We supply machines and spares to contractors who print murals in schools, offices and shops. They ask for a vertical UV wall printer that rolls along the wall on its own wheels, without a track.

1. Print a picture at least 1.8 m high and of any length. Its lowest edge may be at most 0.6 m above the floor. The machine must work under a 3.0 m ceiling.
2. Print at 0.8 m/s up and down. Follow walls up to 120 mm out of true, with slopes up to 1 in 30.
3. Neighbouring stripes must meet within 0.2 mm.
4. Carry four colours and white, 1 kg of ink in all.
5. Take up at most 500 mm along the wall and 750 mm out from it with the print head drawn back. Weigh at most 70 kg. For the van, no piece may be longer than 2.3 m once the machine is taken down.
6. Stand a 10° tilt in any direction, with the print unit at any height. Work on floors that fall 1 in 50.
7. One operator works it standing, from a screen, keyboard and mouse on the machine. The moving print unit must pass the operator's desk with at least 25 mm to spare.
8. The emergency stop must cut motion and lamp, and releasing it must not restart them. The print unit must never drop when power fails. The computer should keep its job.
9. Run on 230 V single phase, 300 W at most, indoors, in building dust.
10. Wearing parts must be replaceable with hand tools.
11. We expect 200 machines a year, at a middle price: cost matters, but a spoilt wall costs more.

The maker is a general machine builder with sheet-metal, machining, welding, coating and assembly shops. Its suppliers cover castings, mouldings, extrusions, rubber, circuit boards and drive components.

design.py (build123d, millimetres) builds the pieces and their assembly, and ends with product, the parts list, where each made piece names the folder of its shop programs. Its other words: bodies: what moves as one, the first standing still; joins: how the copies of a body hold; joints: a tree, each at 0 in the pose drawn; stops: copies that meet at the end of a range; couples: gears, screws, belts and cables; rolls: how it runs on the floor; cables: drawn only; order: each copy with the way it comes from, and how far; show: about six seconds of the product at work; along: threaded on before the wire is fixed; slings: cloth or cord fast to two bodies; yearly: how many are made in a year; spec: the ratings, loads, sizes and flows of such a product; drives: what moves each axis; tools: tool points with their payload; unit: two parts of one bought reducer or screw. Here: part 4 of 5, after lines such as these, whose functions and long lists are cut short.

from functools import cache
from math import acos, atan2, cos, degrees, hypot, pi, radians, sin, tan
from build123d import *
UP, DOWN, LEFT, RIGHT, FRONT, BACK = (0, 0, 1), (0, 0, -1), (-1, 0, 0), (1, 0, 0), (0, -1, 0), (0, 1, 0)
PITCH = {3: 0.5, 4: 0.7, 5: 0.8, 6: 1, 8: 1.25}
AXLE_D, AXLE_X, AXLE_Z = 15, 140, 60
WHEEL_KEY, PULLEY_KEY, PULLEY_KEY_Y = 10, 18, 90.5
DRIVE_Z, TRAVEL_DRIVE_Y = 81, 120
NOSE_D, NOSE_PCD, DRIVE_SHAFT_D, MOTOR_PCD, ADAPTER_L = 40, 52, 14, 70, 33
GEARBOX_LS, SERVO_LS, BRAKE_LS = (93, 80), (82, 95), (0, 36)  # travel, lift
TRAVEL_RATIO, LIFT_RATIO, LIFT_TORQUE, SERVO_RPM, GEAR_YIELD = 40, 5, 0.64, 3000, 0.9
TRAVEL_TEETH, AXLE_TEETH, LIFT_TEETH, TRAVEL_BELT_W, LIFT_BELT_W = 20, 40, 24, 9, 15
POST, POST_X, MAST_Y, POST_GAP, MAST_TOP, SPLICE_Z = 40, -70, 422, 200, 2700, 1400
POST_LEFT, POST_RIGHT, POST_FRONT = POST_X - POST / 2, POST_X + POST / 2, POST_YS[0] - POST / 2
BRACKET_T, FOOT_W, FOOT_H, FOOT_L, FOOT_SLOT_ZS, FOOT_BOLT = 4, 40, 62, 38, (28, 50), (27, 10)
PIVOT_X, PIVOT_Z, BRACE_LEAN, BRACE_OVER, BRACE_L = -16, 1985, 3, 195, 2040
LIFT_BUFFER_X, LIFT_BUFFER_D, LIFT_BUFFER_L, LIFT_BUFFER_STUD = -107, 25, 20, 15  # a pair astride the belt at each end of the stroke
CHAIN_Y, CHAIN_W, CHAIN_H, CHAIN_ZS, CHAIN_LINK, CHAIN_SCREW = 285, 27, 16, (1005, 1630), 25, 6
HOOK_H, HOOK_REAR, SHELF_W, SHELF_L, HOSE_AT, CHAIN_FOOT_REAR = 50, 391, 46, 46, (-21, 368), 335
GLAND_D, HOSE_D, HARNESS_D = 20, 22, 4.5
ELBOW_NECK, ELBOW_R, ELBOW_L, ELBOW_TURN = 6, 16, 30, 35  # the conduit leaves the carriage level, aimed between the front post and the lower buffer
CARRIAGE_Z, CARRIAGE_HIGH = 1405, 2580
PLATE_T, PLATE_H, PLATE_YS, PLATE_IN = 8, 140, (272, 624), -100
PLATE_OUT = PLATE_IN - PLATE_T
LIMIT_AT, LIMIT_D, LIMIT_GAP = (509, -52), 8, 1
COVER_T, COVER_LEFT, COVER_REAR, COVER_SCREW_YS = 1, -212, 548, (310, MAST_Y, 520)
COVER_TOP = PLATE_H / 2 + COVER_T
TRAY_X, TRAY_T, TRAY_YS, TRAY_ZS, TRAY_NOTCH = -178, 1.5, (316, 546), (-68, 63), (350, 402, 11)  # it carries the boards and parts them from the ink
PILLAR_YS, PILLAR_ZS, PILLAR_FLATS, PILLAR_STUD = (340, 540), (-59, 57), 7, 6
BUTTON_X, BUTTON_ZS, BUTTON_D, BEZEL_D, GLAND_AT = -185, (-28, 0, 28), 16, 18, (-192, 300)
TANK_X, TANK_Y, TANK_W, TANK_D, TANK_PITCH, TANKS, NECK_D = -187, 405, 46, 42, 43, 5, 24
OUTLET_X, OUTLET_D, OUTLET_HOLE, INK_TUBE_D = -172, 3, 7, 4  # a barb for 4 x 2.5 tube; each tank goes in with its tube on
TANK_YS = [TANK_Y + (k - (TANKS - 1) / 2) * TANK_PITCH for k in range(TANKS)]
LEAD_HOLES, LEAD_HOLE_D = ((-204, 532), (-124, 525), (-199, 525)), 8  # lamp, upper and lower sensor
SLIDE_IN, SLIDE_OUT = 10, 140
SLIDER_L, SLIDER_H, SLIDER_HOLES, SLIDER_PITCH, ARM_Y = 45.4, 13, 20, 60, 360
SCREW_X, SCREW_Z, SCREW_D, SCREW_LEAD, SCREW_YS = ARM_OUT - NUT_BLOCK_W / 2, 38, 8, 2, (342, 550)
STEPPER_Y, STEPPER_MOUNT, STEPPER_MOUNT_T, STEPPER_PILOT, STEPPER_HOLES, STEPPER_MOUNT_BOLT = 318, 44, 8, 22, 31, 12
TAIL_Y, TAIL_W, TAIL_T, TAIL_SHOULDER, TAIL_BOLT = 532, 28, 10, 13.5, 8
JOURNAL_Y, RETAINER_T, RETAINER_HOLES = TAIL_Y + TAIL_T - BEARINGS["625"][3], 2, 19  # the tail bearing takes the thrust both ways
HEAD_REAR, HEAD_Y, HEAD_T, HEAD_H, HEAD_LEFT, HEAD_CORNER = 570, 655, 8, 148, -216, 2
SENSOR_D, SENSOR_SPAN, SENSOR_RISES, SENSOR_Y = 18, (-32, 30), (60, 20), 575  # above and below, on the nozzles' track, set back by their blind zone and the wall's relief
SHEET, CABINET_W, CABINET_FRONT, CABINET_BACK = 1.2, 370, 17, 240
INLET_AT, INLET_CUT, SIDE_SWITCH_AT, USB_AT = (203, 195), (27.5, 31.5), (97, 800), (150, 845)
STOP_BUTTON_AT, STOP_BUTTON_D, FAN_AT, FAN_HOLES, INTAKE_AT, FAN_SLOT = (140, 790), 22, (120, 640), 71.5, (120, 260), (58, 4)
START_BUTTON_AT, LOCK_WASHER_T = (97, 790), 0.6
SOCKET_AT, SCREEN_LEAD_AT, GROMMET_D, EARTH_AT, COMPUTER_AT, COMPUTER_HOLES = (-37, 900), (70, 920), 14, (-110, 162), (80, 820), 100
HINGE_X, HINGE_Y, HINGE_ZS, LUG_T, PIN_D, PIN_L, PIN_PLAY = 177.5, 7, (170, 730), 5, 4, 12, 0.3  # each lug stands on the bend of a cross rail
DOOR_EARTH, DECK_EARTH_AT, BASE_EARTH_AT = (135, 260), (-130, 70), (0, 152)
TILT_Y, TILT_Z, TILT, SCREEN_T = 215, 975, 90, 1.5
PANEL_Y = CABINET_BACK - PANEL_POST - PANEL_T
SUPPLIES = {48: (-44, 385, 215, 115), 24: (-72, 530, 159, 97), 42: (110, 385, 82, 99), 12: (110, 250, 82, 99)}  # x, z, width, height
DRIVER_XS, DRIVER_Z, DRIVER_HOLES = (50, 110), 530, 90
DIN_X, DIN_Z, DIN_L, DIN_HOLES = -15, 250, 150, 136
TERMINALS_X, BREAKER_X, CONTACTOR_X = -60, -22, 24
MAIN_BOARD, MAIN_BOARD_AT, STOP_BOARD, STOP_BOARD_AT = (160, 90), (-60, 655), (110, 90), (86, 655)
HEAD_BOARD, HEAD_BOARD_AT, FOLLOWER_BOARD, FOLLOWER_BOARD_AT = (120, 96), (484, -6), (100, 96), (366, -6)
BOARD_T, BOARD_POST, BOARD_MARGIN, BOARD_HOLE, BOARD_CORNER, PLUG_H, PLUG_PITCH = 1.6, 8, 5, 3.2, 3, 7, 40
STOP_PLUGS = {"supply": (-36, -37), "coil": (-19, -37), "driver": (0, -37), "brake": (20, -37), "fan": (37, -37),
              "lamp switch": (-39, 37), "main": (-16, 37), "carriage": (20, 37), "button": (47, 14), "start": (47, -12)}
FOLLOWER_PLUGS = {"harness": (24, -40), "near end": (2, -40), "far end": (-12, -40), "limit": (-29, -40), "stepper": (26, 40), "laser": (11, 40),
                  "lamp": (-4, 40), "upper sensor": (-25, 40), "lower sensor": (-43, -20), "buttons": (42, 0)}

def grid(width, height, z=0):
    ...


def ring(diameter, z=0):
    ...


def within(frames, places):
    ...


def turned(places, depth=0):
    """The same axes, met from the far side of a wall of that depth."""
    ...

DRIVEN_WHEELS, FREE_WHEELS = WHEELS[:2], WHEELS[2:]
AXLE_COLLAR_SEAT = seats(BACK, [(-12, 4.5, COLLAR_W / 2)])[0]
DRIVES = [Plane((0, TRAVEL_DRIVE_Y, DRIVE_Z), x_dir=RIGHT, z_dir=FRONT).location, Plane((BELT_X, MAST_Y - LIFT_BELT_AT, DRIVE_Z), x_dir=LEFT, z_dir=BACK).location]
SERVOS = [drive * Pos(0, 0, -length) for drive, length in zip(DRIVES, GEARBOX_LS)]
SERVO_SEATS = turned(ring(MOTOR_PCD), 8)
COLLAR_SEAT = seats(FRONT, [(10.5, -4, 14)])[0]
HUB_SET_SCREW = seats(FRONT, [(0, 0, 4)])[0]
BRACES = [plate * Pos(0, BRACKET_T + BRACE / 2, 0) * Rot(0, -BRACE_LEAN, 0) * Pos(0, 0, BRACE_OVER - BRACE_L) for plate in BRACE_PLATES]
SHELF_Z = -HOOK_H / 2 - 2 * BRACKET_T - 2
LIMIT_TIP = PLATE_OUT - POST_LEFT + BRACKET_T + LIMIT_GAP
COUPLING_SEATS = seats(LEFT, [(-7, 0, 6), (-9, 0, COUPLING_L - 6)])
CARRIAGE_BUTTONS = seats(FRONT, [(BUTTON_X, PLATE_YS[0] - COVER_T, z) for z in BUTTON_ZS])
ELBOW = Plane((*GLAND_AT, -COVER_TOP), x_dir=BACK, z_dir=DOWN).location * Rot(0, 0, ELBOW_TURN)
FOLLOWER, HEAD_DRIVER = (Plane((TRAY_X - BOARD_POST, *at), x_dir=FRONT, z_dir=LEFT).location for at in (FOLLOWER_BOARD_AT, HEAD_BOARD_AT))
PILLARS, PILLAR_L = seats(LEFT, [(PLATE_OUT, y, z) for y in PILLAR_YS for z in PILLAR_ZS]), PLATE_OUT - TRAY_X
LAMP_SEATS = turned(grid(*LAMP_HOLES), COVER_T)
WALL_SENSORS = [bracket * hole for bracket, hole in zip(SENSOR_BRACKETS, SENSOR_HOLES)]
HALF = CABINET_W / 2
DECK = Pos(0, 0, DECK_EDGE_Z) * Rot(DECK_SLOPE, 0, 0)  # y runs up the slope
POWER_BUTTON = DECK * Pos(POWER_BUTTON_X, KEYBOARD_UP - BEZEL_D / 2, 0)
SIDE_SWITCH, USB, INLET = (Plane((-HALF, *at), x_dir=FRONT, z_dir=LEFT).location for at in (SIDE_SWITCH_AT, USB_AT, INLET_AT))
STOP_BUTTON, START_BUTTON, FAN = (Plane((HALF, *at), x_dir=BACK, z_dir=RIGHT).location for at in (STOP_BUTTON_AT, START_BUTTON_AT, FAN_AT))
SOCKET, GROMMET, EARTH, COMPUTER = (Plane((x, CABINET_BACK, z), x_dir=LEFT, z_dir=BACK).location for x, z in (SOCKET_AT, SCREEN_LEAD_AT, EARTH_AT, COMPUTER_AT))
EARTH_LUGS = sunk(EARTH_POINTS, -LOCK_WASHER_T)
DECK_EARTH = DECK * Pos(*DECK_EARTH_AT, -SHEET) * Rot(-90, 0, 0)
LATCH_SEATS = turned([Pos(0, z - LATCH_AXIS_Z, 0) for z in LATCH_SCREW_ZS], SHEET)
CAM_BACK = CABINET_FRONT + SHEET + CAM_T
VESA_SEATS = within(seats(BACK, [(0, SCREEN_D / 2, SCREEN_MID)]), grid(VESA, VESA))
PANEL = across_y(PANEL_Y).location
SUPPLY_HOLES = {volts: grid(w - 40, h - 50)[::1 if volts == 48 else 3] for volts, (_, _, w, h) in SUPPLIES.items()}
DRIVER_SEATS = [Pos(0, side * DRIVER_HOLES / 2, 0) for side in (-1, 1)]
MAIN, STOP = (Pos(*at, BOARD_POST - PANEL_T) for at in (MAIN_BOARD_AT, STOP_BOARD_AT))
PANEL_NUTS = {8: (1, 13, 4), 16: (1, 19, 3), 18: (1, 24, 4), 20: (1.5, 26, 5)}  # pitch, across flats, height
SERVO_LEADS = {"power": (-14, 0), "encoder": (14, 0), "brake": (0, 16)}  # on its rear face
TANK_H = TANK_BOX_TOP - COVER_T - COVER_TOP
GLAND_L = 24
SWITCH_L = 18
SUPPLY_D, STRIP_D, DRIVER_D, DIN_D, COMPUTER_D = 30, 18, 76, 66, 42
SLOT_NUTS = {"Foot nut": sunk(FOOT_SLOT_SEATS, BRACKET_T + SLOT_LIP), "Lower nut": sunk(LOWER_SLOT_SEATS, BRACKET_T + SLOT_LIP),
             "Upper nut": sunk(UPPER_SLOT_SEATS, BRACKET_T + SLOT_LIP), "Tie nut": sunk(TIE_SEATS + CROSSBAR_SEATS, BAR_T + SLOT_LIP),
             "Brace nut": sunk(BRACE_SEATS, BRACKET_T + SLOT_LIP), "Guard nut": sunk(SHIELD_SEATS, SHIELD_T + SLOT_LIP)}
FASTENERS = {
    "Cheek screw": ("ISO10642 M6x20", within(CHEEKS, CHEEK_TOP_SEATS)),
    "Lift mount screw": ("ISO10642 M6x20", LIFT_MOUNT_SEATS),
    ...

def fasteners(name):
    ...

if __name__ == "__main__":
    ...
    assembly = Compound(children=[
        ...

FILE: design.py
        *fasteners("Bar screw"),  # Bar screw
        *fasteners("Clamp screw"),  # Clamp screw
        *fasteners("Rail screw"),  # Rail screw
        *fasteners("Stop pin"),  # Stop pin
        *fasteners("End sensor screw"),  # End sensor screw
        *fasteners("Slider screw"),  # Slider screw
        *fasteners("Pillow screw"),  # Pillow screw
        *fasteners("Stepper screw"),  # Stepper screw
        *fasteners("Coupling screw"),  # Coupling screw
        *fasteners("Retainer screw"),  # Retainer screw
        *fasteners("Tail nut"),  # Tail nut
        *fasteners("Lead nut screw"),  # Lead nut screw
        *fasteners("Nut block screw"),  # Nut block screw
        *fasteners("Arm pin"),  # Arm pin
        *fasteners("Printhead pin"),  # Printhead pin
        *fasteners("Head plate screw"),  # Head plate screw
        *fasteners("Nozzle guard screw"),  # Nozzle guard screw
        *fasteners("Printhead screw"),  # Printhead screw
        *fasteners("Head cover screw"),  # Head cover screw
        *fasteners("Lamp screw"),  # Lamp screw
        *fasteners("Upper bracket screw"),  # Upper bracket screw
        *fasteners("Lower bracket screw"),  # Lower bracket screw
        *fasteners("Head cover clinch nut"),  # Head cover clinch nut
        *fasteners("Cover screw"),  # Cover screw
        *fasteners("Cover clinch nut"),  # Cover clinch nut
        *fasteners("Lid screw"),  # Lid screw
        *fasteners("Tray screw"),  # Tray screw
        *fasteners("Tray standoff"),  # Tray standoff
        *fasteners("Carriage board screw"),  # Carriage board screw
        *fasteners("Tank foot screw"),  # Tank foot screw
        *fasteners("Tank box screw"),  # Tank box screw
        *fasteners("Tank box clinch nut"),  # Tank box clinch nut
        *fasteners("Laser clinch nut"),  # Laser clinch nut
        *fasteners("Cabinet bolt"),  # Cabinet bolt
        *fasteners("Deck screw"),  # Deck screw
        *fasteners("Deck clinch nut"),  # Deck clinch nut
        *fasteners("Hinge foot screw"),  # Hinge foot screw
        *fasteners("Plate standoff"),  # Plate standoff
        *fasteners("Plate screw"),  # Plate screw
        *fasteners("Unit screw"),  # Unit screw
        *fasteners("DIN rail screw"),  # DIN rail screw
        *fasteners("DIN rail clinch nut"),  # DIN rail clinch nut
        *fasteners("Board standoff"),  # Board standoff
        *fasteners("Board screw"),  # Board screw
        *fasteners("Computer screw"),  # Computer screw
        *fasteners("Fan screw"),  # Fan screw
        *fasteners("Earth stud"),  # Earth stud
        *fasteners("Earth washer"),  # Earth washer
        *fasteners("Earth nut"),  # Earth nut
        *fasteners("Base earth screw"),  # Base earth screw
        *fasteners("Door pin"),  # Door pin
        *fasteners("Latch screw"),  # Latch screw
        *fasteners("Cam washer"),  # Cam washer
        *fasteners("Cam screw"),  # Cam screw
        *fasteners("Leaf screw"),  # Leaf screw
        *fasteners("Screen screw"),  # Screen screw
        *fasteners("Screen clinch nut"),  # Screen clinch nut
        *fasteners("Display screw"),  # Display screw
    ])


# ======== Pieces

BLUE, WHITE, BLACK, ALU, ZINC = "#1a3db0 paint", "white paint", "#17191c paint", "aluminium", "zinc steel"
PLATE_ALLOY, SHEET_ALLOY, PROFILE_ALLOY = "aluminium 6061-T6", "aluminium 5052-H32", "aluminium 6063-T6"
DC01, S235 = "steel DC01", "mild steel S235"
MADE = {
    "Base plate": (PLATE_ALLOY, ALU), "Axle cheek": (PLATE_ALLOY, ALU), "Skirt": (DC01, "#dcdedc paint"), "Axle": ("steel C45", "steel"),
    "Wheel hub": (PLATE_ALLOY, ALU), "Tyre": ("rubber NR", "black rubber"), "Wheel cap": (PLATE_ALLOY, "#d98a4e paint"), "Wheel spacer": (PLATE_ALLOY, ALU),
    "Gearbox mount": (PLATE_ALLOY, ALU), "Lower post": (PROFILE_ALLOY, ALU), "Upper post": (PROFILE_ALLOY, ALU), "Brace": (PROFILE_ALLOY, ALU),
    "Splice bar": (S235, ZINC), "Post foot": (S235, ZINC), "Brace foot": (S235, ZINC), "Brace plate": (S235, WHITE), "Tie": (PLATE_ALLOY, ALU),
    "Crossbar": (PLATE_ALLOY, ALU), "Idler cheek": (PLATE_ALLOY, ALU), "Idler shaft": ("steel C45", "steel"), "Limit flag": (S235, ZINC),
    "Chain foot": (S235, ZINC), "Chain hook": (S235, ZINC), "Carriage plate": (PLATE_ALLOY, BLACK), "Roller bar": (PLATE_ALLOY, ALU),
    "Roller": ("acetal (POM)", "white plastic"), "Roller spacer": ("stainless steel 303", "stainless steel"), "Belt pad": (PLATE_ALLOY, ALU),
    "Stepper mount": (PLATE_ALLOY, ALU), "Tail block": (PLATE_ALLOY, ALU), "Carriage cover": (DC01, BLACK), "Tank box": (DC01, BLACK),
    "Tank box back": (DC01, BLACK), "Slide arm": (PLATE_ALLOY, BLACK), "Nut block": (PLATE_ALLOY, ALU), "Head plate": (PLATE_ALLOY, ALU),
    "Head cover": (DC01, BLACK), "Sensor bracket": (DC01, BLACK), "Left side": (DC01, BLUE), "Right side": (DC01, BLUE), "Back panel": (DC01, BLUE),
    "Cross rail": (DC01, BLUE), "Hinge lug": (S235, BLUE), "Deck": (DC01, BLUE), "Door": (DC01, WHITE), "Door lug": (S235, WHITE), "Latch cam": (S235, ZINC),
    "Screen frame": (SHEET_ALLOY, WHITE), "Screen back": (SHEET_ALLOY, WHITE), "Electrical plate": (SHEET_ALLOY, ALU),
    "Buffer block": (PLATE_ALLOY, ALU), "Belt guard": (SHEET_ALLOY, ALU), "Stop board": ("FR4", "green plastic"), "Follower board": ("FR4", "green plastic"),
    "Collar spacer": (PLATE_ALLOY, ALU), "Stay eye": (S235, BLUE), "Hinge doubler": (S235, BLUE), "Door stiffener": (DC01, WHITE), "Door eye": (S235, WHITE),
    "Rear roller bar": (PLATE_ALLOY, ALU), "Bearing retainer": (DC01, ZINC), "Board tray": (SHEET_ALLOY, ALU), "Board lid": (DC01, BLACK),
    "Nozzle guard": ("stainless steel 430", "stainless steel"), "Upper sensor bracket": (DC01, BLACK),
    "Free hub": (PLATE_ALLOY, ALU), "Wheel pin": ("steel C45", "blackened steel"), "Pin washer": (S235, ZINC),
}


def point(place, x=0, y=0, z=0):
    return [round(v, 3) for v in (place * Pos(x, y, z)).position]


def way(place):
    return [round(v, 6) + 0 for v in place.z_axis.direction]


def thread(places, d, depth, start=0, male=False, pitch=None):
    return [{"male": male, "d": d, "pitch": pitch or PITCH[d], "from": point(p, z=start), "to": point(p, z=start - depth)} for p in places]


def bought(name, finish, grams=None, threads=None, material=None):
    return {key: value for key, value in dict(bought=name, finish=finish, grams=grams, threads=threads, material=material).items() if value}


def fine(d, z0, z1, pitch=1):
    """The outside thread of a barrel."""
    return thread([Pos()], d, z1 - z0, z1, True, pitch)


def panel_nut(d):
    pitch, _, height = PANEL_NUTS[d]
    return bought(f"lock nut M{d}x{pitch}", "nickel", None, thread([Pos()], d, height, height, pitch=pitch), "brass")


def servo_drive(name, k, ratio, rating, gearbox_grams, grams):
    gearbox, servo = f"planetary gearbox PLE60, {ratio}:1", f"servo motor 48 V, 60 mm flange, with encoder, {rating}"
    return {f"{name} gearbox": bought(gearbox, ALU, gearbox_grams, thread(ring(NOSE_PCD), 5, 12) + thread(within([Pos(0, 0, -GEARBOX_LS[k])], SERVO_SEATS), 4, 10, -8)),
            f"{name} gearbox output": bought(gearbox, "steel", 200), f"{name} gearbox input": bought(gearbox, "steel", 120, thread([COLLAR_SEAT], 4, 9, -4.75)),
            f"{name} servo": bought(servo, BLACK, grams[0]), f"{name} servo rotor": bought(servo, "steel", grams[1])}


def pulley(teeth, width, bore, hub_d, grams):
    return bought(f"timing pulley HTD 5M, {teeth} teeth, {width} wide, bore {bore} with keyway", ALU, grams, thread([HUB_SET_SCREW], 4, (hub_d - bore) / 2, hub_d / 2), "aluminium")


def supply(volts, watts, grams):
    return bought(f"enclosed power supply 100-240 V to {volts} V, {watts} W, with terminal cover", ZINC, grams, thread(turned(SUPPLY_HOLES[volts]), 4, 6))


PLASTIC, GREY, GREEN = "black plastic", "light grey plastic", "green plastic"
GUIDE, STEPPER_UNIT, LATCH_UNIT = "linear guide MGN12H, 285 long, two blocks", "stepper motor NEMA 17, 24 V 1.2 A, 0.4 N m", "quarter-turn lever latch with detent and key lock"
LAMP_UNIT, STOP_UNIT = "UV LED curing lamp 395 nm, 24 V 50 W, with fan and driver", "emergency stop button 22 mm, latching"
BOUGHT = {
    **{name: {"bought": standard} for name, (standard, _) in FASTENERS.items()},
    **{name: bought(FASTENERS[name][0], ZINC) for name in ("Wheel screw", "Deck screw", "Tank box screw")},
    "Cam washer": bought("wide washer DIN 9021 M4", ZINC, 1), "Travel mount washer": bought("wide washer DIN 9021 M6", ZINC, 3),
    "Earth washer": bought("toothed washer DIN 6798 A 5.3", ZINC, 0.3, material="steel"),
    "Eccentric bush": bought("eccentric hexagon bush for guide rollers, 8 x 5, throw 0.75", "stainless steel", 9, material="stainless steel"),
    "Tray pillar": bought("hexagon spacer M4 x 70, male and female", ZINC, 22, thread([Pos()], 4, PILLAR_STUD, male=True) + thread([Pos()], 4, 10, PILLAR_L), "steel"),
    "Axle collar": bought("slit clamping collar 15 x 34 x 13", "blackened steel", 66, thread([AXLE_COLLAR_SEAT], 5, 10, -5.25), "steel"),
    "Roller circlip": {**bought("circlip DIN 472 22 x 1", "blackened steel", 1, material="spring steel"), "flexible": True},
    **{name: bought("slot nut M6 for slot 8, with holding spring", ZINC, 7, thread([Pos()], 6, 5), "steel") for name in SLOT_NUTS},
    **{f"{name} bearing {part} ring": {"bought": f"BEARING {code}"} for name, code in (("Axle", 6002), ("Hub", 6902), ("Idler", 608), ("Roller", 608), ("Tail", 625)) for part in ("outer", "inner")},
    "Wheel key": bought(f"parallel key DIN 6885 A 5x5x{WHEEL_KEY}", "steel", 2), "Pulley key": bought(f"parallel key DIN 6885 A 5x5x{PULLEY_KEY}", "steel", 3),
    **servo_drive("Travel", 0, TRAVEL_RATIO, "100 W, 0.32 N m", 850, (600, 200)),
    **servo_drive("Lift", 1, LIFT_RATIO, f"200 W, {LIFT_TORQUE} N m, and 24 V spring brake of 1.3 N m", 620, (1150, 250)),
    "Travel pulley": pulley(TRAVEL_TEETH, 11, DRIVE_SHAFT_D, 25, 30), "Axle pulley": pulley(AXLE_TEETH, 11, AXLE_D, 32, 115), "Lift pulley": pulley(LIFT_TEETH, 18, DRIVE_SHAFT_D, 26, 60),
    "Idler": bought("toothed idler HTD 5M, 24 teeth, for two 608 bearings", ALU, 40, material="aluminium"),
    "Travel belt": bought("timing belt HTD 435-5M-9", "black rubber", 16, material="rubber"),
    "Lift belt": bought("timing belt HTD 5M-15, steel cord, 5.3 m", "black rubber", 380, material="rubber"),
    "Belt clamp": bought("toothed belt clamp plate HTD 5M-15, 42 long", ALU, 25, material="aluminium"),
    "Buffer": bought("rubber buffer 20 x 20 with steel base", "black rubber", 12),
    "Lift buffer": bought("solid rubber stop buffer 25 x 20 with M6 stud", "black rubber", 20, thread([Pos()], 6, LIFT_BUFFER_STUD, male=True)),
    "Cable chain": bought("cable chain 10 x 20, 625 long, with end brackets", PLASTIC, 120, material="PA6"),
    "Hose gland": bought("conduit gland M20x1.5 for 22 mm conduit, with strain relief", PLASTIC, 14, fine(GLAND_D, -10, 0, 1.5), "PA6"),
    "Hose elbow": bought("conduit elbow gland M20x1.5 for 22 mm conduit, with strain relief", PLASTIC, 18, fine(GLAND_D, -10, 0, 1.5), "PA6"),
    "Gland nut": panel_nut(GLAND_D), "Panel nut": panel_nut(BUTTON_D), "Sensor nut": panel_nut(SENSOR_D), "Limit sensor nut": panel_nut(LIMIT_D),
    "Limit sensor": bought("inductive sensor M8x1, 24 V, PNP, normally closed, range 2 mm", "nickel", 15, fine(LIMIT_D, LIMIT_TIP, LIMIT_TIP + 30)),
    "End sensor": bought("flat inductive sensor, 24 V, range 4 mm", "orange plastic", 8),
    "Wall sensor": bought("ultrasonic distance sensor M18x1, 24 V, 30-300 mm, 0-5 V output", "#d9731e paint", 45, fine(SENSOR_D, *SENSOR_SPAN)),
    "Slide rail": bought(GUIDE, "steel", 185), "Slide block": bought(GUIDE, "steel", 54, thread(grid(SLIDER_HOLES, SLIDER_HOLES, SLIDER_H), 3, 4)),
    "Stepper": bought(STEPPER_UNIT, BLACK, 220, thread(grid(STEPPER_HOLES, STEPPER_HOLES), 3, 5)), "Stepper rotor": bought(STEPPER_UNIT, "steel", 60),
    "Coupling": bought("flexible slit coupling 5 to 8", ALU, 16,
                       [t for s, d in zip(COUPLING_SEATS, (5, SCREW_D)) for t in thread([Pos(0, 0, s.position.Z) * Rot(0, -90, 0)], 4, (19 - d) / 2, 9.5)], "aluminium"),
    "Lead screw": bought("lead screw Tr8x2 with a 5 mm journal and M5 end", "stainless steel", 66,
                         fine(SCREW_D, 0, JOURNAL_Y - SCREW_YS[0], SCREW_LEAD) + fine(5, TAIL_Y + TAIL_T - 1 - SCREW_YS[0], SCREW_YS[1] - SCREW_YS[0], PITCH[5])),
    "Lead nut": bought("flange nut Tr8x2", "brass", 12, thread([Pos()], SCREW_D, 15, 3.5, pitch=SCREW_LEAD), "brass"),
    "Head board": bought("printhead driver board, 42 V 1 A", GREEN, 90), "Main board": bought("printer main board, 24 V 0.4 A", GREEN, 110),
    "Push button": bought("metal push button 16 mm, 24 V 2 A", "chrome", 14, fine(BUTTON_D, -SWITCH_L, 0)),
    "Lamp switch": bought("latching metal push switch 16 mm, 24 V 2 A", "chrome", 14, fine(BUTTON_D, -SWITCH_L, 0)),
    "Ink tank": bought("ink tank 200 ml, filled", PLASTIC, 235, fine(NECK_D, TANK_H, TANK_H + 10, 2), "HDPE"),
    "Tank cap": bought("vented tank cap", PLASTIC, 4, thread([Pos()], NECK_D, 8, 8, pitch=2), "PP"),
    "Cross laser": bought("red cross-line laser 5 V 5 mW on its stand", BLACK, 45, thread([Pos()], 4, 6, male=True)),
    "Printhead": bought("piezo printhead, 42 V, four channels", "dark grey plastic", 70), "Ink damper": bought("self-sealing UV ink damper", PLASTIC, 8, material="PP"),
    "Nozzle cap": bought("opaque suction and parking cap with ring magnet and Luer port", "black rubber", 18),
    "UV lamp": bought(LAMP_UNIT, BLACK, 300, thread(LAMP_SEATS, 3, 7, -COVER_T)), "UV lamp LED array": bought(LAMP_UNIT, "#7a5cff clear", 10),
    "Door bumper": bought("self-adhesive sponge rubber bumper 14 x 17", "black rubber", 0.5, material="foam"),
    "Door stay": bought("braided polyester cord 3 mm, 1.8 kN", "black cloth", 4, material="polyester cord"),
    "Latch body": bought(LATCH_UNIT, BLACK, 70, thread(LATCH_SEATS, 4, 6, -SHEET)), "Latch lever": bought(LATCH_UNIT, BLACK, 50, thread(turned([Pos()], CAM_BACK - 0.2), 4, 8.8)),
    "Display": bought("open-frame LCD 14 inch, 12 V 10 W, VESA 75", "#0e1418 plastic", 950, thread(VESA_SEATS, 4, 8, -SCREEN_T)),
    **{f"{hand} hinge {part}": bought(f"torque hinge 3 N m, {hand.lower()} hand", "#6b6250 paint", 15) for hand in ("Left", "Right") for part in ("base", "leaf")},
    "Grommet": bought("rubber grommet 8 x 14", "black rubber", 1, material="rubber"), "Lead grommet": bought("rubber grommet 5 x 8", "black rubber", 0.3, material="rubber"),
    "Keyboard": bought("wireless compact keyboard", PLASTIC, 330, material="ABS"), "Mouse": bought("wireless mouse", PLASTIC, 75, material="ABS"),
    "Keyboard magnet": bought("self-adhesive magnet sheet 260 x 80 x 0.8", "black rubber", 60),
    "Servo supply": supply(48, 350, 760), "Lamp supply": supply(24, 150, 480), "Head supply": supply(42, 50, 230), "Computer supply": supply(12, 50, 230),
    "Servo driver": bought("servo driver 48 V, 6 A rated, 18 A peak, with braking resistor, brake contact and encoder output", BLACK, 280, thread(turned(DRIVER_SEATS), 4, 6)),
    "DIN rail": bought("DIN rail 35 x 7.5, 150 long", ZINC, 50), "Terminal block": bought("terminal block L N PE, 250 V 16 A, clip-on", GREY, 70),
    "Breaker": bought("two-pole main switch and breaker, 250 V 6 A, clip-on", "white plastic", 200), "Contactor": bought("DC contactor 48 V 25 A, coil 24 V 3 W, clip-on", GREY, 240),
    "Computer": bought("fanless computer, 12 V 25 W, VESA 100", "dark grey paint", 700, thread(grid(COMPUTER_HOLES, COMPUTER_HOLES, -SHEET), 4, 8)),
    "Fan": bought("fan 80 x 25, 24 V 2 W, with M4 inserts", PLASTIC, 75, thread(grid(FAN_HOLES, FAN_HOLES, -SHEET), 4, 12)),
    "Stop button": bought(STOP_UNIT, "red plastic", 25, fine(STOP_BUTTON_D, -16, 0, 1.5)),
    "Stop contact block": bought("contact block, two positively opening NC contacts, 24 V 6 A, with ring nut", PLASTIC, 25, thread([Pos()], STOP_BUTTON_D, 15.8, -SHEET, pitch=1.5)),
    "USB socket": bought("panel USB socket 16 mm", "chrome", 12, fine(BUTTON_D, -SWITCH_L, 0)),
    "Harness socket": bought("circular socket M16, 12 poles, 5 A", "nickel", 14, fine(BUTTON_D, -12, 0) + fine(BUTTON_D, 2, 10)),
    "Harness plug": bought("angled circular plug M16, 12 poles, 5 A", "nickel", 30, thread([Pos()], BUTTON_D, 8.5, 10.5, pitch=1)),
    "Mains inlet": bought("mains inlet IEC 60320 C14 with 6 A fuse", PLASTIC, 18, material="PA6"), "Inlet plug": bought("mains plug IEC 60320 C13 on its lead", PLASTIC, 35, material="PVC"),
    "Earth tab": bought("weld-on earth tab 6.3 x 0.8", "steel", 1, material=DC01), "Earth lug": bought("ring terminal M5", "brass", 2, material="brass"),
}


# ======== Order of assembly

def each(name, *numbers):
    """Copies by their numbers; all of a fastener if none are given."""
    return [f"{name}-{k}" for k in numbers or range(1, len(FASTENERS[name][1] if name in FASTENERS else SLOT_NUTS[name]) + 1)]


def put(names, side=None, travel=60):
    names = names if isinstance(names, list) else [names]
    return {"put": [n if n[0] == "@" or n[-1].isdigit() else n + "-1" for n in names], **({"from": list(side), "travel": travel} if side else {})}


def group(name, *steps):
    return {"group": name, "steps": list(steps)}


def fit(name, *numbers, sense=1):
    """One step for each side from which these fasteners come."""
    standard, places = FASTENERS[name]
    sides = {}
    for copy in each(name, *numbers):
        sides.setdefault(tuple(sense * v + 0 for v in way(places[int(copy.rpartition("-")[2]) - 1])), []).append(copy)
    return [put(names, side, int(standard.split("x")[1]) + 6 if "x" in standard else 12) for side, names in sides.items()]


def slide_in(top, names):
    """Slot nuts are pushed down their slots from the profile's top, the lowest first, and stay by their springs."""
    places = {copy: SLOT_NUTS[copy.rpartition("-")[0]][int(copy.rpartition("-")[2]) - 1] for copy in names}
    levels = sorted({round(place.position.Z) for place in places.values()})
    return [put([copy for copy in names if round(places[copy].position.Z) == z], UP, top - z + 20) for z in levels]


def rings(name, *numbers):
    return [f"{name} bearing {part} ring-{k}" for k in numbers for part in ("outer", "inner")]


def drive_steps(k, name, wheel):
    out, fours = way(DRIVES[k - 1]), range(4 * k - 3, 4 * k + 1)
    rear = [-v for v in out]
    return group(f"{name.lower()} drive", put(f"Gearbox mount-{k}"), put([f"{name} gearbox", f"{name} gearbox output", f"{name} gearbox input"], rear), *fit("Gearbox screw", *fours),
                 put([f"{name} servo", f"{name} servo rotor"], rear), *fit("Servo screw", *fours), put(f"Collar screw-{k}", DOWN, 50), put(wheel, out), *fit("Drive set screw", k))


def cheek_steps(k, name, out):
    """A cheek with the axle's bearing and a wheel pin."""
    return group(name, put(f"Axle cheek-{k}"), put(rings("Axle", k), out, 20), put(f"Wheel pin-{k}", out, 20), put(f"Pin washer-{k}", [-v for v in out], 20), *fit("Pin screw", k))


def wheel_steps(k):
    out = way(DRIVEN_WHEELS[k - 1])
    return [put(f"Wheel spacer-{k}", out), put(f"Wheel key-{k}", UP, 12), group(f"wheel {k}", put(f"Wheel hub-{k}"), put(f"Tyre-{k}", [-v for v in out])),
            put(f"@wheel {k}", out), put(f"Wheel cap-{k}", out, 20), *fit("Wheel screw", k)]


def free_wheel_steps(k):
    out = way(FREE_WHEELS[k - 1])
    inward = [-v for v in out]
    return [group(f"free wheel {k}", put(f"Free hub-{k}"), put(f"Tyre-{k + 2}", inward), put(rings("Hub", 2 * k - 1), out, 25), put(f"Collar spacer-{2 * k + 2}", inward, 35),
                  put(rings("Hub", 2 * k), inward, 35)),
            put(f"@free wheel {k}", out), put(f"Collar spacer-{2 * k + 1}", out, 20), put(f"Wheel cap-{k + 2}", out, 20), *fit("Wheel screw", k + 2)]


def roller_steps(k):
    return [put(f"Roller spacer-{k}", RIGHT, 20), group(f"roller {k}", put(f"Roller-{k}"), put(rings("Roller", k), RIGHT, 20), put(f"Roller circlip-{k}", RIGHT, 15)),
            put(f"@roller {k}", RIGHT, 30), *(fit("Roller screw", k) if k < 4 else [put(f"Eccentric bush-{k - 3}", RIGHT, 25), *fit("Eccentric screw", k - 3)])]


def brace_steps(k):
    up, fives = way(BRACES[k - 1]), range(5 * k - 4, 5 * k + 1)
    return [put(f"Brace plate-{k}", RIGHT, 100), *fit("Upper slot screw", 2 * k + 4, 2 * k + 5), put(f"Brace foot-{k}", UP), *fit("Foot bolt", 2 * k + 7, 2 * k + 8),
            group(f"brace {k}", put(f"Brace-{k}"), *[put(nut, up, BRACE_L + 20) for nut in each("Brace nut", *fives)]), put(f"@brace {k}", RIGHT, 200), *fit("Brace screw", *fives)]


def panel_part(name, nut, place):
    return [put(name, way(place), 30), put(f"Panel nut-{nut}", [-v for v in way(place)], 25)]


def side_steps(hand, *numbers):
    return group(f"{hand.lower()} side", put(f"{hand} side"), *fit("Deck clinch nut", *numbers), put(f"Hinge doubler-{numbers[1] // 2}", DOWN, 20))


BASE_STEPS = [
    cheek_steps(1, "front cheek", FRONT), cheek_steps(2, "rear cheek", BACK),
    group("axle", put("Axle-1"), put("Pulley key", UP, 20), put("Axle pulley", FRONT, 130), *fit("Axle set screw"),
          *[put(f"{name}-{k}", end, 80) for name in ("Axle collar", "Collar spacer") for k, end in ((1, FRONT), (2, BACK))]),
    drive_steps(1, "Travel", "Travel pulley"), drive_steps(2, "Lift", "Lift pulley"),
    group("base plate", put("Base plate"), *fit("Post dowel"), put("@travel drive", DOWN, 100), put("@lift drive", DOWN, 100), *fit("Lift mount screw"),
          *fit("Travel mount washer"), *fit("Travel mount screw"), *fit("Earth washer", 2), put("Earth lug-2", UP, 20), *fit("Base earth screw")),
    put("@rear cheek"), put("@axle", FRONT, 80), put("@base plate", UP, 120), *fit("Cheek screw", 5, 6, 7, 8),
    {"put": ["Travel belt-1"], "in_place": "threaded"},  # over the axle's free end and both flanges, with the drive slid up to it; then it is tensioned
    put("@front cheek", FRONT, 80), *fit("Cheek screw", 1, 2, 3, 4), *fit("Axle collar screw"),
    *[step for k in (1, 2) for step in wheel_steps(k) + free_wheel_steps(k)],
]
MAST_STEPS = [
    put("Buffer block", UP), *fit("Buffer block bolt"), put(each("Lift buffer", 1, 2), UP, 25),
    put(each("Lower post", 1, 2), UP), *slide_in(SPLICE_Z, each("Foot nut") + each("Lower nut") + each("Guard nut")),
    *[put(f"Post foot-{k}", UP, 80) for k in (1, 2, 3, 4)], *fit("Foot screw"), *fit("Foot bolt", *range(1, 9)),
    put("Limit flag-1", LEFT, 20), put("Chain foot", RIGHT, 20), *fit("Lower slot screw"),
    *fit("Splice dowel"), put(each("Splice bar", 1, 2, 3, 4), UP, 100), *fit("Splice screw", *[k for k in range(1, 17) if k % 4 in (1, 2)]),
    put(each("Upper post", 1, 2), UP, 100), *fit("Splice screw", *[k for k in range(1, 17) if k % 4 in (3, 0)]),
    *slide_in(MAST_TOP, each("Upper nut", *range(2, 10)) + each("Tie nut")),
    *[step for k in (1, 2) for step in (group(f"tie {k}", put(f"Tie-{k}"), *fit("Gauge pin", 2 * k - 1, 2 * k)), put(f"@tie {k}", RIGHT, 20))], *fit("Tie screw", *range(1, 9)),
    put("Limit flag-2", LEFT, 20), put("Chain hook", RIGHT), *fit("Upper slot screw", 2, 3, 4, 5),
]
ARM_STEPS = [
    group("arm", put("Slide arm"), *fit("Arm pin")), put("@arm", LEFT, 30), *fit("Slider screw"),
    group("nut block", put("Nut block"), put("Lead nut", FRONT, 25), *fit("Lead nut screw")), put("@nut block", LEFT), *fit("Nut block screw"),
]
HEAD_STEPS = [
    group("head plate", put("Head plate"), *fit("Printhead pin"), put(each("Nozzle guard", 1, 2), BACK, 20), *fit("Nozzle guard screw"),
          put(each("Printhead", 1, 2), FRONT), *fit("Printhead screw"), put(each("Ink damper", 1, 2, 3, 4, 5), FRONT, 20)),
    put("@head plate", BACK, 100), *fit("Head plate screw"),
]
HEAD_COVER_STEPS = [
    group("head cover", put("Head cover"), *fit("Head cover clinch nut"), put(["UV lamp", "UV lamp LED array"], UP, 20), *fit("Lamp screw")),
    put("@head cover", LEFT, 120), *fit("Head cover screw"), put("Upper sensor bracket", UP, 40), *fit("Upper bracket screw"), put("Sensor bracket", DOWN, 40), *fit("Lower bracket screw"),
    put(each("Wall sensor", 1, 2), BACK, 100), put(each("Sensor nut", 1, 2), BACK, 100), put(each("Sensor nut", 3, 4), FRONT, 40),
]
CARRIAGE_STEPS = [
    put("Carriage plate"), *fit("Stop pin"), put(["Roller bar", "Rear roller bar"], RIGHT, 30), *fit("Bar washer"), *fit("Bar screw"),
    *[step for k in range(1, 7) for step in roller_steps(k)],
    put(["Slide rail", *each("Slide block", 1, 2)], LEFT, 30), *fit("Rail screw"), put(each("End sensor", 1, 2), LEFT, 20), *fit("End sensor screw"),
    put("Limit sensor", LEFT, 30), put("Limit sensor nut", LEFT, 30),
    group("stepper", put("Stepper mount"), put(["Stepper", "Stepper rotor"], FRONT, 40), *fit("Stepper screw"), put("Coupling", BACK, 30), *fit("Coupling screw", 1)),
    put("@stepper", LEFT), *fit("Pillow screw", 1, 2), *ARM_STEPS,
    put("Tail block", UP), *fit("Pillow screw", 3, 4), put("Lead screw", BACK, 230), put(rings("Tail", 1), BACK, 20),
    put("Bearing retainer", BACK, 15), *fit("Retainer screw"), *fit("Tail nut"), *fit("Coupling screw", 2), *HEAD_STEPS,
    # The leads from the plate and the ribbons are plugged in before the cover goes on, the others through its windows
    put(each("Tray pillar", 1, 2, 3, 4), LEFT, 20),
    group("board tray", put("Board tray"), *fit("Tray standoff", sense=-1), put(["Follower board", "Head board"], LEFT, 20), *fit("Carriage board screw")),
    put("@board tray", LEFT), *fit("Tray screw"),
    group("cover", put("Carriage cover"), *fit("Cover clinch nut"),
          *[step for k in (1, 2, 3) for step in panel_part(f"Push button-{k}", k, CARRIAGE_BUTTONS[k - 1])], put("Hose elbow", DOWN, 30), put("Gland nut-2", UP, 20),
          put(each("Lead grommet", 1, 2, 3), UP, 15), put("Lead grommet-4", DOWN, 15)),
    put("@cover", LEFT, 130), *fit("Cover screw"),
    group("tank box back", put("Tank box back"), *fit("Tank box clinch nut"), *fit("Laser clinch nut")), put("@tank box back", UP), *fit("Tank foot screw"),
    put(each("Ink tank", 1, 2, 3, 4, 5), UP, 150), put("Tank box", UP, 170), *fit("Tank box screw"), put(each("Tank cap", 1, 2, 3, 4, 5), UP, 20), put("Cross laser", UP, 30),
    put("Board lid-2", LEFT, 20), *fit("Lid screw", 3, 4), *HEAD_COVER_STEPS, put("Board lid-1", FRONT, 130), *fit("Lid screw", 1, 2),
]
CLAMP_STEPS = [put("Belt pad", BACK, 45), {"put": ["Lift belt-1"], "in_place": "threaded"}, put(each("Belt clamp", 1, 2), BACK, 45), *fit("Clamp screw")]
LIFT_STEPS = [
    group("carriage", *CARRIAGE_STEPS), put("@carriage", UP, MAST_TOP - CARRIAGE_Z + 150),
    *slide_in(MAST_TOP, each("Upper nut", 1)), put("Buffer", FRONT, 30), *fit("Upper slot screw", 1),
    group("idler", put("Idler"), put(rings("Idler", 1), BACK, 20), put(rings("Idler", 2), FRONT, 20)),
    group("crossbar", put("Crossbar"), *fit("Gauge pin", 5, 6), put(each("Idler cheek", 1, 2), LEFT), *fit("Idler cheek screw"),
          put("@idler", LEFT, 80), put(each("Roller spacer", 7, 8), LEFT), put("Idler shaft", BACK, 70), *fit("Jack screw"), put(each("Lift buffer", 3, 4), DOWN, 25)),
    put("@crossbar", RIGHT, 100), *fit("Tie screw", 9, 10, 11, 12), *CLAMP_STEPS, put("Belt guard", RIGHT), *fit("Belt guard screw"),
    put("Skirt-1", LEFT, 200), put("Skirt-2", RIGHT, 200), *fit("Skirt screw"),
    put("Cable chain", RIGHT, 30), *fit("Chain screw"), put("Hose gland-1", DOWN, 30), put("Gland nut-1", UP, 20), *brace_steps(2), *brace_steps(1),
]
DOOR_STEPS = [put("Door"), put([*each("Door lug", 1, 2), "Earth tab", "Door eye", "Door stiffener"], BACK, 30),
              put(each("Door bumper", 1, 2) + each("Nozzle cap", 1, 2), BACK, 30), put(["Latch body", "Latch lever"], FRONT, 40), *fit("Latch screw")]
SCREEN_STEPS = [put("Screen back"), *fit("Screen clinch nut"), put("Grommet-2", BACK, 20), put("Display", FRONT), *fit("Display screw"), put("Screen frame", FRONT),
                *fit("Screen screw"), put(["Left hinge base", "Left hinge leaf"], LEFT, 30), put(["Right hinge base", "Right hinge leaf"], RIGHT, 30), *fit("Leaf screw")]
CABINET_STEPS = [
    side_steps("Left", 1, 2), side_steps("Right", 3, 4), group("back", put("Back panel"), *fit("Plate standoff", sense=-1), *fit("Earth stud", sense=-1)),
    group("cabinet", put("@back"), put("@left side", LEFT), put(each("Cross rail", 1, 2), RIGHT), put("@right side", RIGHT),
          put([*each("Hinge lug", 1, 2), "Stay eye"], FRONT, 30), *fit("Door pin"),
          *fit("Earth washer", 1), put("Earth lug", FRONT, 20), *fit("Earth nut"), put("Computer", FRONT), *fit("Computer screw"), put("Fan", LEFT, 40), *fit("Fan screw"), put("Grommet-1", BACK, 20),
          put("Stop button", RIGHT, 30), put("Stop contact block", LEFT, 30), *panel_part("Push button-5", 8, START_BUTTON),
          *panel_part("Lamp switch", 5, SIDE_SWITCH), *panel_part("USB socket", 6, USB), *panel_part("Harness socket", 7, SOCKET), put("Harness plug", BACK, 30)),
    {"put": ["@cabinet"], "path": [[0, 0, 20], [0, -300, 0]]},
    *[{"put": each("Cabinet bolt", *row), "path": [[0, 0, 80], [x, 0, 0], [0, -300, 0]]} for row, x in (((1, 2, 3), 100), ((4, 5, 6), -100))],
    put("Mains inlet", LEFT, 40), group("electrics", put("Electrical plate"), *fit("DIN rail clinch nut"), *fit("Board standoff", sense=-1),
          put(["Servo supply", "Lamp supply", "Head supply", "Computer supply", *each("Servo driver", 1, 2)], FRONT, 90), *fit("Unit screw"),
          put("DIN rail", FRONT, 20), *fit("DIN rail screw"), put("Contactor", LEFT, 200), put("Breaker", LEFT, 160), put("Terminal block", LEFT, 120),
          put(["Main board", "Stop board"], FRONT, 30), *fit("Board screw")),
    put("@electrics", FRONT, 260), *fit("Plate screw"),
    group("door", *DOOR_STEPS), {"put": ["@door"], "path": [[0, 0, PIN_L - LUG_T + 0.5], [0, -80, 0]]}, {"put": ["Door stay-1"], "in_place": "tied"},
    *[{"put": [part], "path": [[0, 40, 0], [100, 0, 0], [0, 0, 600]]} for part in ("Latch cam-1", "Cam washer-1", "Cam screw-1")],
    group("deck", put("Deck"), put("Earth tab-2", DOWN, 30), *panel_part("Push button-4", 4, POWER_BUTTON)), put("@deck", UP), *fit("Deck screw"),
    group("screen", *SCREEN_STEPS), put("@screen", UP), *fit("Hinge foot screw"),
    group("keyboard", put("Keyboard"), put("Keyboard magnet", DOWN, 20)), put("@keyboard", way(DECK), 40), put("Mouse", way(DECK), 40), put("Inlet plug", LEFT, 40),
]


def named(steps):
    return [copy for step in steps for copy in (named(step["steps"]) if "steps" in step else step["put"]) if copy[0] != "@"]


# ======== Bodies and joins

def wheel_body(k):
    return [f"{name}-{k}" for name in ("Axle collar", "Axle collar screw", "Collar spacer", "Axle bearing inner ring", "Wheel spacer", "Wheel key", "Wheel hub", "Tyre", "Wheel cap", "Wheel screw")]


BODIES = {
    "frame": ["Base plate-1"],
    "axle": ["Axle-1", "Pulley key-1", "Axle pulley-1", "Axle set screw-1", *wheel_body(1), *wheel_body(2)],
    **{name: [f"Free hub-{k}", f"Tyre-{k + 2}", *each("Hub bearing outer ring", 2 * k - 1, 2 * k)] for k, name in ((1, "front wheel"), (2, "rear wheel"))},
    "travel pulley": ["Travel pulley-1", "Travel gearbox output-1", "Drive set screw-1"], "travel rotor": ["Travel servo rotor-1", "Travel gearbox input-1", "Collar screw-1"],
    "lift pulley": ["Lift pulley-1", "Lift gearbox output-1", "Drive set screw-2"], "lift rotor": ["Lift servo rotor-1", "Lift gearbox input-1", "Collar screw-2"],
    "idler": ["Idler-1", *each("Idler bearing outer ring", 1, 2)],
    **{f"roller {k}": [f"Roller-{k}", f"Roller bearing outer ring-{k}", f"Roller circlip-{k}"] for k in range(1, 7)},
    "lead screw": ["Stepper rotor-1", "Coupling-1", "Lead screw-1", "Tail bearing inner ring-1", "Tail nut-1", *each("Coupling screw")],
    "head": named(ARM_STEPS + HEAD_STEPS + HEAD_COVER_STEPS) + each("Slide block", 1, 2),
    "latch": ["Latch lever-1", "Latch cam-1", "Cam washer-1", "Cam screw-1"],
    "screen": [copy for copy in named(SCREEN_STEPS) if "hinge base" not in copy],
}
BODIES["door"] = [copy for copy in named(DOOR_STEPS) if copy not in BODIES["latch"]]
BODIES["carriage"] = [copy for copy in named(CARRIAGE_STEPS + CLAMP_STEPS) if copy != "Lift belt-1" and not any(copy in body for body in BODIES.values())]


def joined(kind, names, partners):
    """Each copy with its own partner, or all with one."""
    return [[name, partner, kind] for name, partner in zip(names, partners if isinstance(partners, list) else [partners] * len(names))]


SIDES = ["Left side-1"] * 2 + ["Right side-1"] * 2
JOINS = [
    *joined("press", each("Axle bearing outer ring", 1, 2), each("Axle cheek", 1, 2)),
    *joined("press", each("Hub bearing outer ring", 1, 2, 3, 4), each("Free hub", 1, 1, 2, 2)),
    *joined("clamp", each("Axle collar", 1, 2), "Axle-1"),
    *joined("glue", each("Tyre", 1, 2, 3, 4), each("Wheel hub", 1, 2) + each("Free hub", 1, 2)),
    *joined("clamp", ["Travel gearbox input-1", "Lift gearbox input-1"], ["Travel servo rotor-1", "Lift servo rotor-1"]),
    *joined("press", each("Post dowel"), "Base plate-1"), *joined("press", each("Stop pin"), "Carriage plate-1"), *joined("press", each("Door pin"), each("Hinge lug", 1, 2)),
    *joined("press", each("Idler bearing outer ring", 1, 2), "Idler-1"),
    *joined("press", each("Roller bearing outer ring", *range(1, 7)), each("Roller", *range(1, 7))),
    *joined("snap", each("Roller circlip", *range(1, 7)), each("Roller", *range(1, 7))),
    *joined("press", each("Splice dowel"), each("Lower post", 1, 2)), *joined("press", each("Gauge pin"), each("Tie", 1, 1, 2, 2) + each("Crossbar", 1, 1)),
    *joined("press", each("Arm pin"), "Slide arm-1"), *joined("press", each("Printhead pin"), "Head plate-1"),
    *joined("press", each("Ink damper", 1, 2, 3, 4, 5), each("Printhead", 1, 1, 1, 1, 2)),  # each is pushed onto its stem and grips by its own seal
    # Clinch nuts, standoffs and the stud are squeezed in until the sheet flows into their grooves
    *joined("press", each("Head cover clinch nut"), "Head cover-1"), *joined("press", each("Cover clinch nut"), "Carriage cover-1"),
    *joined("press", each("Tray standoff"), "Board tray-1"),
    *joined("press", each("Tank box clinch nut") + each("Laser clinch nut"), "Tank box back-1"),
    *joined("press", each("Deck clinch nut"), SIDES),
    *joined("press", each("Plate standoff") + each("Earth stud"), "Back panel-1"), *joined("press", each("Screen clinch nut"), "Screen back-1"),
    *joined("press", each("DIN rail clinch nut") + each("Board standoff"), "Electrical plate-1"),
    *joined("weld", SIDES[1:3], "Back panel-1"), *joined("weld", each("Cross rail", 1, 2, 1, 2), SIDES),  # spot welds
    *joined("weld", each("Hinge doubler", 1, 2), SIDES[1:3]), ["Door stiffener-1", "Door-1", "weld"],  # spot welds, and TIG at the stiffener's ends
    *joined("weld", each("Hinge lug", 1, 2), "Right side-1"), *joined("weld", each("Door lug", 1, 2) + ["Earth tab-1", "Door eye-1"], "Door-1"),  # TIG fillets
    *joined("weld", each("Hinge lug", 1, 2), each("Cross rail", 1, 2)), ["Stay eye-1", "Left side-1", "weld"], ["Earth tab-2", "Deck-1", "weld"],  # TIG fillets
    *joined("tie", ["Door stay-1"] * 2, ["Stay eye-1", "Door eye-1"]),

    *joined("glue", each("Door bumper", 1, 2), "Door-1"), *joined("snap", ["Mains inlet-1", "Grommet-1", "Grommet-2"], ["Left side-1", "Back panel-1", "Screen back-1"]),
    *joined("snap", each("Lead grommet", 1, 2, 3, 4), "Carriage cover-1"), *joined("clamp", ["Terminal block-1", "Breaker-1", "Contactor-1"], "DIN rail-1"),
    ["Inlet plug-1", "Mains inlet-1", "press"],  # it is held by its contacts and pulls out by hand
    *joined("magnet", each("Nozzle cap", 1, 2), "Door-1"),
    ["Keyboard magnet-1", "Keyboard-1", "glue"], ["Keyboard magnet-1", "Deck-1", "magnet"], *joined("rests", ["Mouse-1"] * 2, ["Deck-1", "Keyboard-1"]),
]


# ======== Cables

def lead(d, finish, *corners, body="frame"):
    """A cable in straight runs with round bends. A body's name among the corners says what carries those that follow."""
    route = []
    for corner in corners:
        if isinstance(corner, str):
            body = corner
        else:
            route.append((body, Vector(corner) + Vector(0, 0, CARRIAGE_Z * (body in ("carriage", "head")))))
    runs = [(b - a).normalized() for (_, a), (_, b) in zip(route, route[1:])]
    through = [(*route[0], runs[0])]
    for (body, corner), arrive, leave in zip(route[1:], runs, runs[1:]):
        reach = max(3.3 * d * tan(radians(arrive.get_angle(leave)) / 2), d / 2)
        through += [(body, corner - arrive * reach, arrive), (body, corner + leave * reach, leave)]
    through.append((*route[-1], runs[-1]))
    return {"d": d, "finish": finish, "through": [[body, [round(v, 2) for v in at], [round(v, 4) + 0 for v in run]] for body, at, run in through]}


def two_leads(*corners, body="frame"):
    """A red and a black wire side by side."""
    return [lead(1.5, finish, *[corner if isinstance(corner, str) else [v + shift for v in corner] for corner in corners], body=body) for finish, shift in ((RED, 0.55), (SHEATH, -0.55))]


def patch(d, finish, start, end, lane):
    """A lead between two terminals that face the door: forward to its lane, along and across, and back."""
    (x0, _, z0), (x1, _, z1) = start, end
    knee = [(x0, lane, z1)] if min(abs(x1 - x0), abs(z1 - z0)) > 7 * d else []
    return lead(d, finish, start, (x0, lane, z0), *knee, (x1, lane, z1), end)


def mains_in(volts):
    x, z, w, h = SUPPLIES[volts]
    return x - w / 2 + 12, PANEL_Y - STRIP_D, z - h / 2 + 7


def dc_out(volts, k=0):
    x, z, w, h = SUPPLIES[volts]
    return x + w / 2 - 12 - 14 * k, PANEL_Y - STRIP_D, z - h / 2 + 7


def clamp_at(x, dx, dz):
    return x + dx, PANEL_Y - DIN_D + 18, DIN_Z + dz


def driver_plug(k, row, dz=0):
    """Rows from below: supply, motor, encoder, command."""
    return DRIVER_XS[k] + 5, PANEL_Y - DRIVER_D, DRIVER_Z - 42 + 28 * row + dz


def main_plug(column, row):
    return point(PANEL * MAIN, PLUG_PITCH * column, row * (MAIN_BOARD[1] / 2 - 10), BOARD_T + PLUG_H)


def stop_plug(name):
    return point(PANEL * STOP, *STOP_PLUGS[name], BOARD_T)


def computer_port(k):
    return COMPUTER_AT[0] - 50 + 25 * k, CABINET_BACK - SHEET - COMPUTER_D, COMPUTER_AT[1] - 57


def at_y(place, y):
    return place[0], y, place[2]


def to_plug(end, lane):
    """The last two corners of a lead into a plug that faces the door."""
    return at_y(end, lane), end


def servo_lead(k, name):
    return point(SERVOS[k], *SERVO_LEADS[name], -SERVO_LS[k] - BRAKE_LS[k] - 6)


def travel_lead(d, name, rear, x, lane, end):
    start = servo_lead(0, name)
    return lead(d, SHEATH, start, at_y(start, rear), (x, rear, DRIVE_Z), (x, lane, DRIVE_Z), (x, lane, end[2]), *to_plug(end, lane))


def lift_lead(d, name, lane, end, z):
    start = servo_lead(1, name)
    return lead(d, SHEATH, start, at_y(start, lane), (start[0], lane, z), *[(end[0], lane, z)] * (z != end[2]), *to_plug(end, lane))


def to_socket(finish, start, dx, dz, lane):
    """From a terminal up, across above its neighbours' leads, and up to the harness's socket."""
    end, z = (SOCKET_AT[0] + dx, CABINET_BACK - 12, SOCKET_AT[1] + dz), start[2] + 30
    return lead(4, finish, start, at_y(start, lane), (start[0], lane, z), (end[0], lane, z), *to_plug(end, lane))


def follower_plug(name, lane):
    """From the board's socket out to its lane."""
    x, y, z = point(FOLLOWER, *FOLLOWER_PLUGS[name], BOARD_T)
    return (x, y, z), (lane, y, z)


def head_plug(column, row, lane):
    x, y, z = point(HEAD_DRIVER, PLUG_PITCH * column, row * (HEAD_BOARD[1] / 2 - 10), BOARD_T + PLUG_H)
    return (x, y, z), (lane, y, z)


def harness(side, *corners):
    """One of the carriage's two cables: up the chain, across to the hook, down the conduit, and by its corners to a board."""
    top, shift = CHAIN_ZS[1] + 48, side * (HARNESS_D + 0.1) / 2
    climb = lead(HARNESS_D, SHEATH, point(SOCKET, 0, 26, CHAIN_Y - CABINET_BACK), (CHAIN_X, CHAIN_Y, top), (*HOSE_AT, top), (*HOSE_AT, HOOK_Z - GLAND_L))
    inside = lead(HARNESS_D, SHEATH, HOSE_END, point(ELBOW, z=ELBOW_Z), (*GLAND_AT, corners[0][2]), *[(x - shift, y + shift, z) for x, y, z in corners], body="carriage")
    run = climb["through"] + CONDUIT["through"][1:] + inside["through"][1:]
    return {**climb, "through": [[body, [round(x + shift, 2), round(y - shift, 2), z], heading] for body, (x, y, z), heading in run]}


def under_tray(name, x):
    """From a socket of the follower board down, and through the tray's notch to the plate's side."""
    plug, (lane, y, z) = follower_plug(name, NEAR_LANE)
    return plug, (lane, y, z), (lane, y, FLOOR_LANE), (x, y, FLOOR_LANE)


def over_tray(name, x):
    plug, (lane, y, z) = follower_plug(name, NEAR_LANE)
    return plug, (lane, y, z), (lane, y, ROOF_LANE), (x, y, ROOF_LANE)


def sensor_loop(k, side):
    """Out of the cover, back in a rolling loop, and forward to a wall sensor."""
    (x, y), near, far = LEAD_HOLES[k + 1], side * (COVER_TOP + 12), side * (COVER_TOP + 33)
    end = point(WALL_SENSORS[k], z=SENSOR_SPAN[0])
    across = [(x, end[1] - 12, far), "head", (x, end[1] - 12, end[2]), at_y(end, end[1] - 12)] if side > 0 else [(x, y - 10, far), "head", at_y(end, end[1] - 12)]
    return (x, y, side * ROOF_LANE), (x, y, near), (x, y - SLIDE_OUT / 2, near), (x, y - SLIDE_OUT / 2, far), *across, end


def ink_tube(k, damper):
    """It hangs in a loop under its tank, on the plate's side of the tray, with slack for the head's stroke."""
    y, end, x, z = TANK_YS[k], point(damper, z=42), INK_LANES[0][k % 2], INK_LANES[1][k // 2]
    loop = [(OUTLET_X, y, INK_LOOP_Z), (x, y + 28, INK_LOOP_Z), (x, y + 28, z)]
    return lead(INK_TUBE_D, "black plastic", (OUTLET_X, y, COVER_TOP - 10), *loop, at_y(loop[-1], TRAY_YS[1] - 6), "head", at_y(end, end[1] - 10), end, body="carriage")


def ribbon(row, head, layer):
    """One of a printhead's two flat cables. It doubles back along the board, with slack for the head's stroke."""
    start, (x, y, z) = (Vector(p) + Vector(0, 0, 2 * layer) for p in head_plug(-1, row, NEAR_LANE + 1))
    end, turn = point(head, -20, 6 * layer, 26), y - SLIDE_OUT / 2
    return lead(0.5, "white plastic", start, (x, y, z), (x, turn, z), (x - 3.5, turn, z), (x - 3.5, TRAY_YS[1], z), "head", at_y(end, HEAD_REAR), end, body="carriage")


SHEATH, MAINS, RED, SIGNAL, PE = "black rubber", "brown rubber", "red rubber", "grey rubber", "#7fae2a rubber"
INLET_IN, EARTH_END, CHAIN_X = 24 - HALF, point(EARTH_LUGS[0], 15, 0, 6), POST_RIGHT + BRACKET_T + 9
HOOK_Z, HOSE_LOOP_Z, HOSE_BELLY, LAMP_LOOP_Z = CHAIN_ZS[1] + SHELF_Z, 705, (-188, 372), 170
NEAR_LANE, FAR_LANE, ROOF_LANE, FLOOR_LANE, INK_LANES, INK_LOOP_Z = -199, -205, 57, -66, ((-167, -161), (40, 32, 24)), -50
SCREEN_LEAD_X, LAMP_LANE = SCREEN_LEAD_AT[0], LEAD_HOLES[0][0]
BUTTON_REAR, END_SENSOR_X, ELBOW_Z = PLATE_YS[0] - COVER_T + SWITCH_L, PLATE_OUT - 3.5, ELBOW_NECK + ELBOW_R
HOSE_END, HOSE_KNEE = (point(ELBOW, x, 0, ELBOW_Z) for x in (ELBOW_L, ELBOW_L + 3.6 * HOSE_D))
BASE_EARTH_END, DECK_EARTH_KNEE = point(EARTH_LUGS[1], 15, 0, 6), point(DECK_EARTH, y=30)
CONDUIT = lead(HOSE_D, SHEATH, (*HOSE_AT, HOOK_Z - GLAND_L), (*HOSE_AT, HOSE_LOOP_Z), (*HOSE_BELLY, HOSE_LOOP_Z), "carriage", HOSE_KNEE, HOSE_END)

# Rails: mains 100-240 V, 6 A, from the fused inlet through the main switch and the terminal block to four supplies.
#   Earth: from the inlet to the terminal block; from there one wire, on a clamp of its own, to each of the cabinet's stud, the door, the deck and the base plate.
#   48 V, 7.3 A, servo supply: through the contactor to both servo drivers (1.5 mm2). Each driver feeds its motor (1.5 mm2) and reads its encoder.
#   24 V, 6.5 A, lamp supply: to the main board and the stop board. RUN feeds the contactor's coil, the lift brake, the lift driver's enable and, through a
#     soft start and the harness, the follower board. One contact of the stop button cuts RUN itself; the other drops the relay in series with it, which stays
#     out until the start button is pressed. The main board reads both, and so finds a welded contact. The fan runs off the stop board.
#   Lift brake, 24 V 0.3 A: it lifts only while the main board asks and the lift driver's brake contact says that the motor holds.
#   24 V, 3.5 A, follower board: drives the stepper and the lamp, feeds the laser from its 5 V, and reads both wall sensors, both end sensors,
#     the lift's limit sensor and three buttons. The lamp switch lies in the lamp's enable line.
#   CLEAR, 24 V: from the limit sensor through the follower board, the harness and the stop board to the lift driver and the main board, which homes on it.
#     A flag, a broken wire, or a step in the wall that the slide can't follow drops it, and the driver brakes to a creep.
#   42 V, 1.2 A, head supply: through the harness to the head board, which drives both printheads by ribbons.
#   12 V, 4.2 A, computer supply: to the computer, and on with the video lead to the display. It stays on when the stop button is pressed.
#   Data: computer to main board (USB); main board to both drivers (step and direction; back come alarm and encoder counts, and the lift's time the drops);
#     through the stop board to the follower board (RS-485: gap, retract, home, sensors and buttons; the slide moves only on command); to the head board.
#   The harness's 12 poles: RUN, ground, lamp enable, CLEAR and the RS-485 pair in one cable; 42 V, ground and two data pairs in the other.
CABLES = [
    lead(7, SHEATH, point(INLET, 0, 3, 46), (-262, 203, 196), (-345, 200, 110), (-440, 240, 4), (-570, 215, 4), (-770, 80, 4), (-1050, -10, 4)),  # on to a wall socket
    lead(6, MAINS, (INLET_IN, INLET_AT[0], INLET_AT[1] + 5), (-110, INLET_AT[0], INLET_AT[1] + 5), (-110, 140, INLET_AT[1] + 5), *to_plug(clamp_at(BREAKER_X, 0, -32), 140)),
    lead(3, PE, (INLET_IN, INLET_AT[0], INLET_AT[1] - 8), (-135, INLET_AT[0], INLET_AT[1] - 8), (-135, 162, INLET_AT[1] - 8), (TERMINALS_X - 9, 162, INLET_AT[1] - 8),
         *to_plug(clamp_at(TERMINALS_X, -9, -32), 162)),
    patch(3, PE, EARTH_END, clamp_at(TERMINALS_X, 0, -11), 157),
    lead(3, PE, *reversed(to_plug(clamp_at(TERMINALS_X, 9, -11), 60)), (DOOR_EARTH[0], 60, DOOR_EARTH[1]), "door", (DOOR_EARTH[0], SHEET + 8, DOOR_EARTH[1])),
    lead(3, PE, *reversed(to_plug(clamp_at(TERMINALS_X, 0, -32), BASE_EARTH_AT[1])), (TERMINALS_X, BASE_EARTH_AT[1], 172), (*BASE_EARTH_END[:2], 172), BASE_EARTH_END),
    lead(3, PE, *reversed(to_plug(clamp_at(TERMINALS_X, -9, -11), 168)), (DECK_EARTH_KNEE[0], 168, DIN_Z - 11), (*DECK_EARTH_KNEE[:2], DIN_Z - 11),
         DECK_EARTH_KNEE, point(DECK_EARTH, y=8)),
    patch(5, MAINS, clamp_at(BREAKER_X, 0, 32), clamp_at(TERMINALS_X, 0, 32), 148),
    patch(5, MAINS, clamp_at(TERMINALS_X, -9, 32), mains_in(48), 142), patch(5, MAINS, clamp_at(TERMINALS_X, -9, 11), mains_in(24), 132),
    patch(5, MAINS, clamp_at(TERMINALS_X, 9, 11), mains_in(42), 136), patch(5, MAINS, clamp_at(TERMINALS_X, 9, -32), mains_in(12), 130),
    patch(6, RED, dc_out(48), clamp_at(CONTACTOR_X, 12, 32), 146),
    patch(6, RED, clamp_at(CONTACTOR_X, -14, -32), driver_plug(0, 0), 100), patch(6, RED, clamp_at(CONTACTOR_X, 0, -32), driver_plug(1, 0), 92),
    lift_lead(6, "power", 120, driver_plug(0, 1), driver_plug(0, 1)[2]), lift_lead(5, "encoder", 110, driver_plug(0, 2), driver_plug(0, 2)[2]),
    lift_lead(4, "brake", 127, stop_plug("brake"), 590),
    travel_lead(6, "power", 345, 68, 124, driver_plug(1, 1)), travel_lead(5, "encoder", 325, 62, 115, driver_plug(1, 2)),
    patch(4, SIGNAL, stop_plug("driver"), driver_plug(0, 3, 5), 134), patch(4, SIGNAL, main_plug(0, -1), driver_plug(0, 3, -5), 132), patch(4, SIGNAL, main_plug(1, -1), driver_plug(1, 3), 104),
    patch(4, RED, main_plug(-1, -1), dc_out(24, 1), 180), patch(4, RED, dc_out(24), stop_plug("supply"), 186),
    patch(3, RED, clamp_at(CONTACTOR_X, -14, 32), stop_plug("coil"), 140), patch(4, SIGNAL, main_plug(1, 1), stop_plug("main"), 184),
    patch(4, SIGNAL, computer_port(0), main_plug(-1, 1), 160), patch(4, RED, dc_out(12), computer_port(4), 70),
    *two_leads(point(FAN, -39, 0, -SHEET - 25), (stop_plug("fan")[0], FAN_AT[0] - 39, FAN_AT[1]), (stop_plug("fan")[0], 150, FAN_AT[1]), *to_plug(stop_plug("fan"), 180)),
    lead(4, RED, point(STOP_BUTTON, z=-42), (100, *STOP_BUTTON_AT), (100, STOP_BUTTON_AT[0], stop_plug("button")[2]), *to_plug(stop_plug("button"), STOP_BUTTON_AT[0])),
    lead(3, SIGNAL, point(START_BUTTON, z=-SWITCH_L), (stop_plug("start")[0], *START_BUTTON_AT), *to_plug(stop_plug("start"), START_BUTTON_AT[0])),
    lead(3, SIGNAL, point(SIDE_SWITCH, z=-SWITCH_L), (stop_plug("lamp switch")[0], *SIDE_SWITCH_AT), (stop_plug("lamp switch")[0], SIDE_SWITCH_AT[0], 740),
         (stop_plug("lamp switch")[0], 198, 740), *to_plug(stop_plug("lamp switch"), 198)),
    lead(4, SIGNAL, point(USB, z=-SWITCH_L), (-100, *USB_AT), (-100, 215, USB_AT[1]), (COMPUTER_AT[0] - 65, 215, USB_AT[1])),
